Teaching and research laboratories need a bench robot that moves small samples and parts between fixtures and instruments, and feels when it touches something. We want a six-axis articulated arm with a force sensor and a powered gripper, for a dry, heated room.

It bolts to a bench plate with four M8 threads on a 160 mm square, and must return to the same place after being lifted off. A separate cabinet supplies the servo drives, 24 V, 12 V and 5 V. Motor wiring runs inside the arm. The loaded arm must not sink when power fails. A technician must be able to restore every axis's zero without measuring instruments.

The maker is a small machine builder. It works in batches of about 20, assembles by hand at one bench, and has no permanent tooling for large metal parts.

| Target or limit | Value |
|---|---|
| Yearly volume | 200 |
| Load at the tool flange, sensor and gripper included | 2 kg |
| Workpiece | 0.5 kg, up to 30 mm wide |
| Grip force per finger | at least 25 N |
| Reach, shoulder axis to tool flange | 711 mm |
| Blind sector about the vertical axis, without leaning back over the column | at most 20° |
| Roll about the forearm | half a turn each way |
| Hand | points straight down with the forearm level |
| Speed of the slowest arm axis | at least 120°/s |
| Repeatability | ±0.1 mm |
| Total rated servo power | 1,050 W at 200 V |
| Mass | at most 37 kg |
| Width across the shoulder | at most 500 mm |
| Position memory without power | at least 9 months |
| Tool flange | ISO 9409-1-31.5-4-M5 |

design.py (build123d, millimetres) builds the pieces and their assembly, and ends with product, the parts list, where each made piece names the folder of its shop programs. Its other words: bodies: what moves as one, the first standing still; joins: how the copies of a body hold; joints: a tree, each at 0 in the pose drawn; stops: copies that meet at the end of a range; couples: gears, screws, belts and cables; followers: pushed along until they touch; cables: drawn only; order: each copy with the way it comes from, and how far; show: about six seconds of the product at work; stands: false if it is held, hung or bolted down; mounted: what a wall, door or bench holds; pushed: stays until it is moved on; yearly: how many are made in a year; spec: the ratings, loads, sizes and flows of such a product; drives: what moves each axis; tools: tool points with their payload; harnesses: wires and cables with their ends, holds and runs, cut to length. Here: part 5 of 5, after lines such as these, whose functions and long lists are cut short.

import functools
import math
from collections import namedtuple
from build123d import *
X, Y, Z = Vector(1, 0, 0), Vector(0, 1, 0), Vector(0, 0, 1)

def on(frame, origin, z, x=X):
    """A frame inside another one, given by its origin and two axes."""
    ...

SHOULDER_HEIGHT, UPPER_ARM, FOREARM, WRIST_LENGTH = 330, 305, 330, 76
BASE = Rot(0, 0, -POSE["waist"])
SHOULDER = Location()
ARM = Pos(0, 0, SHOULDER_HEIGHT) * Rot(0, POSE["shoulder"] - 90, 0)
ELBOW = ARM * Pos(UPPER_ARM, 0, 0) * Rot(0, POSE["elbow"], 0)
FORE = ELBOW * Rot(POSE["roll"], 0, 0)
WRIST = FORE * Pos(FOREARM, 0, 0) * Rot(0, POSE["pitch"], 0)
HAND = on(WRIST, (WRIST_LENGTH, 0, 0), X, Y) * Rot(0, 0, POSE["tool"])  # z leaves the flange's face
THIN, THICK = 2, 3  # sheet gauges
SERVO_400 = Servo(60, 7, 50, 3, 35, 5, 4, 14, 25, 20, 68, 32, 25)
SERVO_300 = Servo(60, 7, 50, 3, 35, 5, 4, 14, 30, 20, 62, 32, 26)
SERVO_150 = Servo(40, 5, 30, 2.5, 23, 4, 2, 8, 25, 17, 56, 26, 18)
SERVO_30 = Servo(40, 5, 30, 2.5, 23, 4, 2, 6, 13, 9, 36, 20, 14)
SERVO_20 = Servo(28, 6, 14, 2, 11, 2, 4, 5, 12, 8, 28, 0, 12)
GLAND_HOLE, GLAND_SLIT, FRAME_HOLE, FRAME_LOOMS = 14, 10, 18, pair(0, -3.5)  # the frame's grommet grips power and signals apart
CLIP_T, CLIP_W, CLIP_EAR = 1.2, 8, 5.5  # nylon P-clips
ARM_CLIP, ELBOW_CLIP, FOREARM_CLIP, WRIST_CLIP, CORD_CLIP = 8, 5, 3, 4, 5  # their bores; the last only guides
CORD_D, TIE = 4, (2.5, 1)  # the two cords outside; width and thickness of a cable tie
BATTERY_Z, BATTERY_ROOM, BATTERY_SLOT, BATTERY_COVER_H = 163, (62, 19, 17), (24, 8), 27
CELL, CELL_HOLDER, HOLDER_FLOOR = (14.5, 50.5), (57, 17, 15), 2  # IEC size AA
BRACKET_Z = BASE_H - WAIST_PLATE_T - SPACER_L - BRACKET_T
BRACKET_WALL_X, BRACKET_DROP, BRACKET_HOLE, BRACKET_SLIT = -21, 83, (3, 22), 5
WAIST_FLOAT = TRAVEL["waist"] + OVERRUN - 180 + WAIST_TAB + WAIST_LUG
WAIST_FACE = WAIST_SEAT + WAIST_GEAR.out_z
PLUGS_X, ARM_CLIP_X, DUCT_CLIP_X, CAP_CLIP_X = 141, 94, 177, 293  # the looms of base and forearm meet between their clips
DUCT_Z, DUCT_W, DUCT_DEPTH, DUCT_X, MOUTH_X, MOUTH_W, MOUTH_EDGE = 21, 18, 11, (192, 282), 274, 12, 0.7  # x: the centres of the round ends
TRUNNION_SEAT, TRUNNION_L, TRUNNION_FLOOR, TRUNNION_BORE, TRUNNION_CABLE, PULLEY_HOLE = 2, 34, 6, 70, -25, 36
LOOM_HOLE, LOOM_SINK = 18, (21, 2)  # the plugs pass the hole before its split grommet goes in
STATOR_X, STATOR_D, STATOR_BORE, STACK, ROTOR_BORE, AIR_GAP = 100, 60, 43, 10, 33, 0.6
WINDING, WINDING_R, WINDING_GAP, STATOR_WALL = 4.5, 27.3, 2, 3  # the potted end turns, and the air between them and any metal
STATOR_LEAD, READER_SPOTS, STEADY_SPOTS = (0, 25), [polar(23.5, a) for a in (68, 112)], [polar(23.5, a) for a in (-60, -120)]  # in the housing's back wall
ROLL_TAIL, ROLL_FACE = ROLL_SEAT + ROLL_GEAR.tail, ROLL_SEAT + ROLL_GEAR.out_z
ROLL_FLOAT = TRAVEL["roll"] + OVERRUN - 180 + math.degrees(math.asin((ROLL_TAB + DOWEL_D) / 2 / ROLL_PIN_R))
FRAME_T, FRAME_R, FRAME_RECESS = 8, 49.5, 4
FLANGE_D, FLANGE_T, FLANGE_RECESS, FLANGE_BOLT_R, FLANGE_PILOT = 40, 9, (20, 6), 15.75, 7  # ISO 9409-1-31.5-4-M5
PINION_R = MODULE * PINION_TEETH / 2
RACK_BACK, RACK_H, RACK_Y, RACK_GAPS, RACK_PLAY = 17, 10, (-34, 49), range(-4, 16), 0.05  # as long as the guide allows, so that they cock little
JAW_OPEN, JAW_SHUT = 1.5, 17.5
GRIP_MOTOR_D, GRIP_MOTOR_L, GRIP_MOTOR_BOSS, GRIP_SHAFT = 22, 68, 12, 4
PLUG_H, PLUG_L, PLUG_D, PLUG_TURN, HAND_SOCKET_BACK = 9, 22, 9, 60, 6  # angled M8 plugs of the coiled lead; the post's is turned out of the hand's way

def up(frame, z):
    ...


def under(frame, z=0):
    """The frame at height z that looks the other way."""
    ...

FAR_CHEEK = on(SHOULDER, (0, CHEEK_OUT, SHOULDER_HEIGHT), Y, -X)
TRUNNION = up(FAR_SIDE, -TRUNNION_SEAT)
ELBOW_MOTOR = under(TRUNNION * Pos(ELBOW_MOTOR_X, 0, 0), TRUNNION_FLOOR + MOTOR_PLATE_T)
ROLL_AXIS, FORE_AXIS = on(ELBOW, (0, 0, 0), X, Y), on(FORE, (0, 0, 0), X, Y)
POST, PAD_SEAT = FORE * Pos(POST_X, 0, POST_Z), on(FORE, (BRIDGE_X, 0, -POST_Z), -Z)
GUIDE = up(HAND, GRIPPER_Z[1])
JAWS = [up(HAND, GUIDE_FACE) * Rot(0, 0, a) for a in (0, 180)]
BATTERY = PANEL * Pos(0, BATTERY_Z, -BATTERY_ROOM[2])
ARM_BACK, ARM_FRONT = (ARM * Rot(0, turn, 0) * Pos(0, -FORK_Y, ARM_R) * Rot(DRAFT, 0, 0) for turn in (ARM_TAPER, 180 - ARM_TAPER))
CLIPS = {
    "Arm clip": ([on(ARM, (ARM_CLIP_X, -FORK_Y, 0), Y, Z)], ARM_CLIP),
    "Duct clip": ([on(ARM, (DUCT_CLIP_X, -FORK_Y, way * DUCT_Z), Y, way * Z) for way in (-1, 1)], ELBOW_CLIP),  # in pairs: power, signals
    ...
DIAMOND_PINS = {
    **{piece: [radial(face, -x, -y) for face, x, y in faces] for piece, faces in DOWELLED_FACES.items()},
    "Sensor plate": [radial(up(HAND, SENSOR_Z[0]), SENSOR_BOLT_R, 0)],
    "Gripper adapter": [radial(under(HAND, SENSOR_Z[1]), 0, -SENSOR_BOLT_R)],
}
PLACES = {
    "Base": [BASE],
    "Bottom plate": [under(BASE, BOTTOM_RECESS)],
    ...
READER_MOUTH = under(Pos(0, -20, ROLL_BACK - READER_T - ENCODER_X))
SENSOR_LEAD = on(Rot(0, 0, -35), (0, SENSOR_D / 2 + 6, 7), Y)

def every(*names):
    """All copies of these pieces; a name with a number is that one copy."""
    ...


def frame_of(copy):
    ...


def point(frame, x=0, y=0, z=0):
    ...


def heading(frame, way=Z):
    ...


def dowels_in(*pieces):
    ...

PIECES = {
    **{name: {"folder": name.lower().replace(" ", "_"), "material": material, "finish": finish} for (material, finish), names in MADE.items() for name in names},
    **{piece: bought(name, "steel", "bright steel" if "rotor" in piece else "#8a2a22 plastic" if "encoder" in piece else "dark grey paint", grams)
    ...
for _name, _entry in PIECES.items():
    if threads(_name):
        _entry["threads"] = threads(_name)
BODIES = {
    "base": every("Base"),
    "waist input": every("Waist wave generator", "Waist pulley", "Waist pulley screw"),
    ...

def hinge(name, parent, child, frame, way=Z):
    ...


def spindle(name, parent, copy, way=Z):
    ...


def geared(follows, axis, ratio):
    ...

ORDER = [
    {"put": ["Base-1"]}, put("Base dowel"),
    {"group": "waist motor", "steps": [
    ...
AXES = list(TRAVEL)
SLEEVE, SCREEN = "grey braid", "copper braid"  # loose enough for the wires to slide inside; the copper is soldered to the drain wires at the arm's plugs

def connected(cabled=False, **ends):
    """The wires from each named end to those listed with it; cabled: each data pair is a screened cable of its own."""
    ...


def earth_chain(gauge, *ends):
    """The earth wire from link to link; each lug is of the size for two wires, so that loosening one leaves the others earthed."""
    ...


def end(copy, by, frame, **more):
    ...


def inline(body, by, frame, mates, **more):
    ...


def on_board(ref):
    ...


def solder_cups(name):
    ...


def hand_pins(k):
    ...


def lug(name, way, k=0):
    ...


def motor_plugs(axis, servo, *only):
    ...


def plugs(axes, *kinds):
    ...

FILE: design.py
def gripped(copy, z, spot=(0, 0)):
    return {"by": copy, "at": point(frame_of(copy), *spot, z), "along": heading(frame_of(copy)), "after": copy}


def clipped(name, k=1):
    frame = frame_of(f"{name}-{k}")
    return {"by": f"{name}-{k}", "at": point(frame, z=CLIPS[name][1] / 2 + CLIP_T), "along": heading(frame, Y), "after": f"{name} screw-{k}"}


def fork(frame, at, along):
    return {"at": point(frame, *at), "along": heading(frame, Vector(along).normalized())}


def tied(copy, frame, at, along):
    return {"tie": copy, **fork(frame, at, along)}


def led(frame, *points):
    return [point(frame, *p) for p in points]


def covered(cover, *runs):
    return [{"via": run, "cover": cover} for run in runs]


def to_forearm(way, length, *loop):
    """Through a duct to the cap, in a free loop about the elbow's axis through its stub, then straight along the roll axis."""
    return ["duct clip", 120, *led(ARM, (210, -34, way * DUCT_Z), (262, -34, way * DUCT_Z)), "cap clip", length, *led(ARM * Pos(UPPER_ARM, 0, 0), *loop), "elbow clip",
            152, *led(ELBOW, (80, -2, way * 3), (130, 0, way * 3.5)), "grommet"]


def to_wrist(way, length, *loop):
    """Round the pitch motor, and in a free loop about the pitch axis through the wrist's stub."""
    return ["grommet", 75, *led(FORE, (200, -20, way * 9), (211, -37, way * 19)), "outer tie", 40, "forearm clip", length, *led(FORE * Pos(FOREARM, 0, 0), *loop), "wrist clip"]


def forearm_holds(way):
    k = 1 if way < 0 else 2
    return {**{name.lower(): clipped(name, k) for name in ("Duct clip", "Cap clip", "Elbow clip", "Forearm clip")}, "bay clip": clipped("Bay clip"), "wrist clip": clipped("Wrist clip"),
            "grommet": gripped("Forearm grommet-1", (FRAME_T - FRAME_RECESS) / 2, FRAME_LOOMS[k - 1]), "outer tie": tied("Forearm frame-1", FORE, (230, -35, way * 25), X)}


# Four plug pairs of four sizes part the forearm from the upper arm: housing, place, and the forearm's loom that it belongs to.
ARM_PAIRS = {name: (housing, on(ARM, (PLUGS_X, y, z), X, Z), loom) for name, housing, y, z, loom in (
    ("forearm power", "Micro-Fit 2x4", -24, -13, "Forearm power"), ("pitch power", "Micro-Fit 2x3", -11, -13, "Forearm power"),
    ("forearm signal", "DF11 2x6", -14, 13, "Forearm signal"), ("wrist signal", "DF11 2x7", -24, 13, "Forearm signal"))}
BASE_PAIR = on(BASE, (-48, -48, 62), Z, X)
STATOR_PAIR, POST_PAIR, GRIPPER_PAIR = on(ELBOW, (61, 12, 0), Z), on(FORE, (232, 2, 29), Y), on(HAND, (-7, 17, 90), Z)


def later(ends, step="Arm earth screw-1"):
    """Ends that hang free until a later step."""
    return {name: {**entry, "after": step} for name, entry in ends.items()}


def arm_plugs(own):
    return later({name: inline("upper arm", housing, frame, f"Base.{name}") for name, (housing, frame, loom) in ARM_PAIRS.items() if loom == own})


# The three long looms are finished and tested on the bench, and their plugs pass every bore; split grommets, slit plates and clips are then closed round them.
# The base loom is drawn up from the base, and out through the cheeks while the deck is open.
# Through waist and shoulder its fine-stranded wires and thin cables lie loose, each twisting by itself.
BASE_HARNESS = {
    "name": "Base", "after": "Waist cable bush-1",
    "ends": {
        **on_board("J1"), **on_board("J3"), **motor_plugs("waist", SERVO_400),
        **later({**motor_plugs("shoulder", SERVO_300), **motor_plugs("elbow", SERVO_150),
                 "shoulder earth": lug("Shoulder earth", -Y), "arm earth": lug("Arm earth", X), "side earth": lug("Arm earth", Y, 1),
                 **{name: inline("upper arm", housing, under(frame), f"{loom}.{name}") for name, (housing, frame, loom) in ARM_PAIRS.items()}}),
        "base power": inline("base", "Micro-Fit 2x12", under(BASE_PAIR), "Power.base power", after="Earth screw-1"),
    },
    "holds": {
        "base tie": tied("Waist motor bracket-1", BASE, (BRACKET_WALL_X + 6, 0, BRACKET_Z - BRACKET_DROP - 9), Z),
        "motor grommet": gripped("Motor grommet-1", THIN / 2), "shoulder grommet": gripped("Shoulder grommet-1", THIN / 2),
        "loom plate grommet": gripped("Shoulder grommet-2", THIN / 2), "trunnion grommet": gripped("Trunnion grommet-1", (TRUNNION_FLOOR - LOOM_SINK[1]) / 2),
        "arm clip": clipped("Arm clip"), "panel fork": fork(BASE, (-64, 0, 36), -Z), "waist fork": fork(BASE, (26, 40, 93), X),
        "shoulder fork": fork(SHOULDER, (6, -108, 280), (0, -1, 0.6)), "elbow fork": fork(ELBOW_MOTOR, (2, 26, -28), -Z),
    },
    "runs": [
        ["base power", 105, *led(BASE, (-40, -30, 14)), "base tie"],
        ["J1", 88, *led(BASE, (-66, 6, 84)), "panel fork"], ["J3", 38, "panel fork"], ["panel fork", 84, *led(BASE, (-42, 0, 12), (-15, 0, 18)), "base tie"],
        ["base tie", 100, *led(BASE, (-12, 14, 70), (4, 36, 89)), "waist fork", 42, "waist motor"], ["waist fork", 53, "waist encoder"],
        *covered(SLEEVE, ["base tie", 262, *led(BASE, (2, -5, 135), (0, -5, 212), (0, -30, 233)), "motor grommet"],
                 ["base tie", 262, *led(BASE, (2, 3, 135), (0, 3, 212), (0, 30, 233)), "shoulder grommet", 175, *led(SHOULDER, (-6, 132, 275)), "loom plate grommet"]),
        ["motor grommet", 70, "shoulder fork", 55, "shoulder motor"], ["shoulder fork", 57, "shoulder encoder"], ["shoulder grommet", 55, *led(FAR_CHEEK, (20, -98, 10)), "shoulder earth"],
        ["loom plate grommet", 31.5, "trunnion grommet", 156, *led(ARM, (5, -8, 0)), "arm clip"], *[["arm clip", 47, name] for name in ARM_PAIRS],
        ["arm clip", 95, *led(ARM, (122, 5, -30)), "arm earth"], ["arm clip", 62, *led(ARM, (77, -14, 1), (89, -10, 6)), "side earth"],
        ["loom plate grommet", 73, *led(TRUNNION, (TRUNNION_CABLE, -4, 21)), *led(ELBOW_MOTOR, (-22, 22, -8)), "elbow fork", 27, "elbow motor"], ["elbow fork", 34, "elbow encoder"],
    ],
    **connected(cabled=True, base_power=["shoulder earth", *plugs(AXES[:3], "motor"), "forearm power", "pitch power"], J1=plugs(AXES[:3], "motor", "encoder"), J3=list(ARM_PAIRS)),
}
BASE_HARNESS["wires"] += earth_chain(18, "shoulder earth", "arm earth", "side earth", "forearm power")
# Over elbow, roll and pitch go only loose fine wires, which bear the twist that a jacketed cable would not: the motors' in a sleeve, the signals in a screen.
# Both looms are laid and clipped while the forearm lies open on the bench; stub and side plate go over their tails, which end behind the belt cover.
FOREARM_POWER = {
    "name": "Forearm power", "after": "Wrist earth screw-1",
    "ends": {
        **arm_plugs("Forearm power"), "roll motor": inline("elbow block", "Micro-Fit 2x2", under(STATOR_PAIR), "Stator.roll motor"),
        **motor_plugs("pitch", SERVO_30, "motor"), **motor_plugs("tool", SERVO_20, "motor"),
        "block earth": lug("Block earth", X), "forearm earth": lug("Forearm earth", -X), "wrist earth": lug("Wrist earth", Vector(-1, 1, 0)),
    },
    "holds": forearm_holds(-1),
    "runs": [
        ["forearm power", 31, "duct clip"], ["pitch power", 34, "duct clip"],
        *covered(SLEEVE, to_forearm(-1, 116, (8, -49, -16), (12, -49, -1), (3, -37, 6), (-4, -19, -8)), ["grommet", 54, *led(FORE, (196, 10, -18)), "bay clip"],
                 to_wrist(-1, 122, (-18, -43, -8), (2, -27, -3))),
        ["elbow clip", 62, *led(ELBOW, (56, -10, -12), (58, 4, -24)), "roll motor"], ["elbow clip", 40, *led(ELBOW, (58, -11, -13)), "block earth"], ["bay clip", 40, "pitch motor"],
        ["outer tie", 44, *led(FORE, (255, -37, -20)), "forearm earth"], ["wrist clip", 52, *led(WRIST, (-31, 4, 8)), "tool motor"], ["wrist clip", 26, *led(WRIST, (-30, 0, 8)), "wrist earth"],
    ],
    **connected(forearm_power=["block earth", "roll motor", "tool motor"], pitch_power=["pitch motor"]),
}
FOREARM_POWER["wires"] += [*earth_chain(20, "block earth", "forearm earth"), *earth_chain(22, "forearm earth", "wrist earth")]
FOREARM_SIGNAL = {
    "name": "Forearm signal", "after": "Wrist earth screw-1",
    "ends": {
        **arm_plugs("Forearm signal"), "roll encoder": end("Roll encoder reader-1", "JST GH 6", frame_of("Roll encoder reader-1") * READER_MOUTH),
        **motor_plugs("pitch", SERVO_30, "encoder"), **motor_plugs("tool", SERVO_20, "encoder"), "hand": inline("forearm", "PicoBlade 7", under(POST_PAIR), "Post.plug"),
    },
    "holds": {**forearm_holds(1), "upper tie": tied("Forearm frame-1", FORE, (213, -24, 27), X)},
    "runs": [
        ["forearm signal", 36, "duct clip"], ["wrist signal", 35, "duct clip"],
        *covered(SCREEN, to_forearm(1, 124, (8, -51, 16), (9, -55, 1), (-1, -43, -6), (2, -20, -8)), ["grommet", 70, *led(FORE, (200, 14, -3), (195, 22, -24)), "bay clip"],
                 ["grommet", 50, *led(FORE, (198, -10, 15)), "upper tie"], to_wrist(1, 114, (-20, -42, 5), (-2, -27, 2))),
        ["elbow clip", 50, *led(ELBOW, (58, -9, -9)), "roll encoder"], ["bay clip", 55, "pitch encoder"], ["upper tie", 35, "hand"], ["wrist clip", 65, *led(WRIST, (-33, -4, 2)), "tool encoder"],
    ],
    **connected(forearm_signal=["roll encoder", "pitch encoder"], wrist_signal=["tool encoder", "hand"]),
}
HARNESSES = [
    BASE_HARNESS, FOREARM_POWER, FOREARM_SIGNAL,
    # The two sockets are soldered on the bench, and come with the connector plate.
    {"name": "Power", "after": "Earth screw-2",
     "ends": {**solder_cups("power"), "plate earth": lug("Earth", Y, 1),
              **later({"base earth": lug("Earth", Y), "base power": inline("base", "Micro-Fit 2x12", BASE_PAIR, "Base.base power")}, "Earth screw-1")},
     "runs": [["power", 90, *led(BASE, (-62, -24, 92)), "base power"], ["power", 75, *led(BASE, (-74, 22, 72)), "base earth"], ["power", 70, *led(BASE, (-78, 18, 90)), "plate earth"]],
     **connected(power=["base earth", "plate earth", "base power"])},
    {"name": "Signal", "after": "Earth screw-2", "ends": {**solder_cups("signal"), **later(on_board("J2"), "Earth screw-1")},
     "runs": [["signal", 105, *led(BASE, (-62, -30, 112)), "J2"]], **connected(signal=["J2"])},
    {"name": "Battery", "after": "Earth screw-1",
     "ends": {"cell": end("Battery holder-1", "lead", on(BATTERY, (BATTERY_SLOT[0], -CELL_HOLDER[1] / 2, 5), -Y), pitch=1.5), **on_board("J4")},
     "runs": [["cell", 85, *led(BASE, (-70, -26, 138), (-46, -30, 110)), "J4"]], **connected(cell=["J4"])},
    {"name": "Stator", "after": "Wrist earth screw-1",
     "ends": {"stator": end("Roll stator-1", "lead", under(ROLL_AXIS * Pos(*STATOR_LEAD, STATOR_X - WINDING)), pitch=1.5),
              "roll motor": inline("elbow block", "Micro-Fit 2x2", STATOR_PAIR, "Forearm power.roll motor", fitted_in_place=True)},
     "runs": covered("sleeve", ["stator", 47, "roll motor"]), **connected(stator=["roll motor"])},
    # Both hand sockets come with their leads, and are screwed in before these get their plugs.
    {"name": "Post", "after": "Wrist earth screw-1", "ends": {"socket": hand_pins(0), "plug": inline("forearm", "PicoBlade 7", POST_PAIR, "Forearm signal.hand", fitted_in_place=True)},
     "runs": covered("sleeve", ["socket", 65, point(POST), "plug"]), **connected(socket=["plug"])},
    {"name": "Gripper", "after": "Guide screw-1", "ends": {"socket": hand_pins(1), "plug": inline("hand", "PicoBlade 7", under(GRIPPER_PAIR), "Grip motor.plug", fitted_in_place=True)},
     "runs": [["socket", 25, "plug"]], **connected(socket=["plug"])},
    {"name": "Grip motor", "after": "Guide screw-1",
     "ends": {"grip motor": end("Grip motor-1", "lead", on(GUIDE, (0, GRIP_MOTOR_D / 2, 12 - GRIP_MOTOR_L), Y), pitch=1.5), "plug": inline("hand", "PicoBlade 7", GRIPPER_PAIR, "Gripper.plug")},
     "runs": [["grip motor", 80, *led(HAND, (6, 18, 80), (1, 18, 108)), "plug"]], **connected(grip_motor=["plug"])},
]

# Two ready-made cords lie outside: the gripper's heat-set coil, and the sensor's own cable, which is tied to the post's plug and slides in two clips on the upper arm.
COIL_R, COIL_TURNS, COIL_STEPS = 9.5, 20, 4
COIL_SPINE = [(438, 30, 609), (478, 18, 582), (511, 2, 540), (511, -10, 490), (507, -41, 450), (493, -50, 420)]


def coiled_cord():
    spine, steps = Edge.make_spline([Vector(p) for p in COIL_SPINE]), COIL_STEPS * COIL_TURNS
    through = []
    for k in range(steps + 1):
        share = k / steps
        turn = Plane(spine @ share, x_dir=Y.cross(spine % share), z_dir=spine % share).location * Rot(0, 0, 180 + 360 * k / COIL_STEPS)
        through.append(["forearm" if share < 0.5 else "wrist", point(turn, COIL_R), heading(turn, Vector(0, 1, 0.2))])
    post, gripper = PLACES["Hand plug"]
    return [["forearm", point(post, PLUG_L, 0, PLUG_H), heading(post, X)], *through, ["hand", point(gripper, PLUG_L, 0, PLUG_H), heading(gripper, -X)]]


SENSOR_OUTLET = frame_of("Force sensor-1") * SENSOR_LEAD
CORD_EYES = [["upper arm", point(clip, z=CORD_CLIP / 2 + CLIP_T), heading(ARM_BACK, -X)] for clip in PLACES["Cord clip"]]
SENSOR_CORD = [["hand", point(SENSOR_OUTLET), heading(SENSOR_OUTLET)], ["wrist", [558, 40, 470], [1, 0, 0.6]], ["forearm", [587, 44, 522], [0, 0, 1]], ["forearm", [555, 48, 568], [-1, 0, 0.5]],
               ["forearm", point(frame_of("Cord tie-1"), y=(PLUG_D + CORD_D) / 2), heading(frame_of("Cord tie-1"), -Z)], ["forearm", [370, -12, 640], [-1, 0, 0.07]],
               ["elbow block", [230, 20, 651], [-1, 0.2, 0.07]], ["upper arm", [148, 36, 658], [-1, 0.1, 0]], CORD_EYES[0],
               ["upper arm", point(ARM_BACK, 180, 12, 11), heading(ARM_BACK, Vector(-1, -0.2, 0))], CORD_EYES[1], ["upper arm", point(ARM_BACK, 30, 3, CORD_D), heading(ARM_BACK, -X)],
               ["shoulder", [-108, -20, 229], [-0.2, 0, -1]], ["base", [-152, -20, 83], [-0.4, 0, -1]], ["base", [-270, -20, 2.5], [-1, 0, 0]]]

product = {
    "name": "Six-axis laboratory robot arm with servo gripper",
    "yearly": 200,
    "pieces": PIECES,
    "bodies": BODIES,
    "joins": [
        ["Home mark-1", "Base-1", "glue"], ["Home mark-2", "Shoulder-1", "glue"],
        *[[buffer, f"Waist stop block-{k // 2 + 1}", "glue"] for k, buffer in enumerate(every("Waist buffer"))], ["Base dowel-1", "Base-1", "press"],
        *[[buffer, "Roll stop ring-1", "glue"] for buffer in every("Roll buffer")],
        ["Roll stop pin-1", "Roll hub-1", "press"], ["Pitch stop pin-1", "Wrist housing-1", "press"], ["Pitch buffer-1", "Pitch stop pin-1", "press"],
        *[[dowel, f"{piece}-1", "press"] for piece in DIAMOND_PINS for dowel in dowels_in(piece)], ["Cord tie-1", "Hand plug-1", "tie"],
        ["Waist cable tube-1", "Shoulder-1", "glue"], ["Waist cable bush-1", "Waist cable tube-1", "press"], ["Deck plug-1", "Shoulder-1", "press"],
        ["Shoulder shaft seal-1", "Shoulder adapter-1", "press"], ["Arm dowel-1", "Upper arm-1", "press"], ["Arm dowel-2", "Upper arm-1", "press"],
        ["Trunnion bearing inner-1", "Trunnion-1", "glue"],  # retaining compound leaves the thin ring round; the outer ring slides in the cheek
        ["Elbow bearing outer-1", "Side plate-1", "press"], ["Wrist bearing outer-1", "Wrist housing-1", "press"],  # their inner rings float
        ["Roll stator-1", "Roll housing-1", "glue"], ["Roll rotor-1", "Roll shaft-1", "glue"], ["Roll encoder ring-1", "Roll shaft-1", "glue"],
        ["Roll cable tube-1", "Roll hub-1", "glue"], ["Forearm grommet-1", "Forearm frame-1", "press"], ["Flange dowel-1", "Sensor plate-1", "press"],
    ],

    "joints": [
        hinge("waist", "base", "shoulder", up(SHOULDER, WAIST_FACE)),
        hinge("shoulder", "shoulder", "upper arm", ARM, Y),
        hinge("elbow", "upper arm", "elbow block", ELBOW, Y),
        hinge("roll", "elbow block", "forearm", up(ROLL_AXIS, ROLL_FACE)),
        hinge("pitch", "forearm", "wrist", WRIST, Y),
        hinge("tool", "wrist", "hand", up(HAND, -FLANGE_T)),
        {"name": "grip", "type": "slide", "on": "hand", "moves": "front jaw", "at": point(JAWS[0], RACK_BACK - 4), "axis": heading(JAWS[0], -Y), "range": [-JAW_OPEN, JAW_SHUT]},
        {"name": "rear jaw", "type": "slide", "on": "hand", "moves": "rear jaw", "at": point(JAWS[1], RACK_BACK - 4), "axis": heading(JAWS[1], -Y), "range": [-JAW_OPEN, JAW_SHUT]},
        spindle("pinion", "hand", "Pinion-1"),
        spindle("waist input", "base", "Waist wave generator-1"), spindle("waist rotor", "base", "Waist rotor-1"),
        spindle("shoulder rotor", "shoulder", "Shoulder rotor-1"),
        spindle("elbow input", "upper arm", "Elbow wave generator-1", -Z), spindle("elbow rotor", "upper arm", "Elbow rotor-1", -Z),
        spindle("roll rotor", "elbow block", "Roll wave generator-1"),
        spindle("pitch input", "forearm", "Pitch wave generator-1", -Z), spindle("pitch rotor", "forearm", "Pitch rotor-1"),
        spindle("tool rotor", "wrist", "Tool rotor-1"),
        {**spindle("waist stop", "base", "Waist stop ring-1"), "range": [-WAIST_FLOAT, WAIST_FLOAT]},
        {**spindle("roll stop", "elbow block", "Roll stop ring-1"), "range": [-ROLL_FLOAT, ROLL_FLOAT]},
    ],
    # The stops of the first five axes stand one or two degrees beyond the controller's ranges.
    "stops": [
        *[{"joint": "grip", "at": at, "between": ["Rack-1", "Guide cover-1"]} for at in (-JAW_OPEN, JAW_SHUT)],
        *[{"joint": "waist stop", "at": way * WAIST_FLOAT, "between": ["Waist stop ring-1", f"Waist buffer-{k}"]} for k, way in ((1, -1), (2, 1))],
        *[{"joint": "roll stop", "at": way * ROLL_FLOAT, "between": [f"Roll buffer-{k}", "Roll stop sleeve-1"]} for k, way in ((1, -1), (2, 1))],
    ],
    "followers": [
        {"joint": "waist stop", "between": ["Waist stop ring-1", "Shoulder-1"], "pushed": True},
        {"joint": "roll stop", "between": ["Roll stop ring-1", "Roll stop pin-1"], "pushed": True},
    ],
    "couples": [
        geared("waist input", "waist", 100), geared("shoulder rotor", "shoulder", 120), geared("elbow input", "elbow", 100),
        geared("roll rotor", "roll", 100), geared("pitch input", "pitch", 100), geared("tool rotor", "tool", 80),
        {"follows": "waist rotor", "drive": "waist input", "between": ["Waist motor pulley-1", "Waist pulley-1"], "belt": "Waist belt-1"},
        {"follows": "elbow rotor", "drive": "elbow input", "between": ["Elbow motor pulley-1", "Elbow pulley-1"], "belt": "Elbow belt-1"},
        {"follows": "pitch rotor", "drive": "pitch input", "between": ["Pitch pulley-2", "Pitch pulley-1"], "belt": "Pitch belt-1"},
        {"follows": "pinion", "drive": "grip", "ratio": -math.degrees(1 / PINION_R), "between": ["Pinion-1", "Rack-1"]},
        {"follows": "rear jaw", "drive": "pinion", "ratio": -math.radians(PINION_R), "between": ["Rack-2", "Pinion-1"]},
    ],
    "drives": [
        {"joint": "waist", "by": ["Waist motor-1", "Waist rotor-1"], "rated": 50, "peak": 145, "speed": 150, "brake": True},  # the sealed hollow input takes up to 0.64 N m of the belt's 1.52
        {"joint": "shoulder", "by": ["Shoulder motor-1", "Shoulder rotor-1"], "rated": 85, "peak": 170, "speed": 150, "brake": True},
        {"joint": "elbow", "by": ["Elbow motor-1", "Elbow rotor-1"], "rated": 28, "peak": 57, "speed": 180, "brake": True},
        {"joint": "roll", "by": ["Roll stator-1", "Roll rotor-1"], "rated": 12, "peak": 20, "speed": 180, "brake": False},  # the sealed hollow input takes 0.3 N m of the motor's 0.5, and holds the hand without power
        {"joint": "pitch", "by": ["Pitch motor-1", "Pitch rotor-1"], "rated": 5.4, "peak": 19, "speed": 180, "brake": True},
        {"joint": "tool", "by": ["Tool motor-1", "Tool rotor-1"], "rated": 2.7, "peak": 8, "speed": 250, "brake": False},
        {"joint": "grip", "by": ["Grip motor-1", "Grip motor shaft-1"], "rated": 30, "peak": 60, "speed": 30, "brake": False},
    ],
    "tools": [{"on": "Tool flange-1", "at": point(HAND), "payload_kg": 2}],  # sensor and gripper count toward these 2 kg
    "order": ORDER,
    "harnesses": HARNESSES,
    "cables": [{"d": CORD_D, "finish": "black rubber", "through": through} for through in (coiled_cord(), SENSOR_CORD)],
    "show": [
        {"move": {"shoulder": 21, "elbow": 9, "pitch": -30, "grip": -JAW_OPEN}, "seconds": 1.2},
        {"move": {"grip": 9}, "seconds": 0.5},
        {"move": {"shoulder": -14, "elbow": -10, "pitch": 24}, "seconds": 1},
        {"move": {"waist": -60, "roll": 90, "pitch": -30, "tool": -40}, "seconds": 1.2},
        {"move": {"waist": -100, "roll": 0, "shoulder": 21, "elbow": 9, "tool": -90}, "seconds": 1.2},
        {"move": {"grip": -JAW_OPEN}, "seconds": 0.5},
        {"move": {"waist": 0, "shoulder": 0, "elbow": 0, "pitch": 0, "tool": 0, "grip": 0}, "seconds": 1.4},
    ],
    "stands": False,
    "mounted": ["Base-1"],
    "spec": {"grams": 33000, "volts": 200, "watts": 1050, "mates": [["Tool flange-1", f"PCD {2 * FLANGE_BOLT_R}"]]},
}
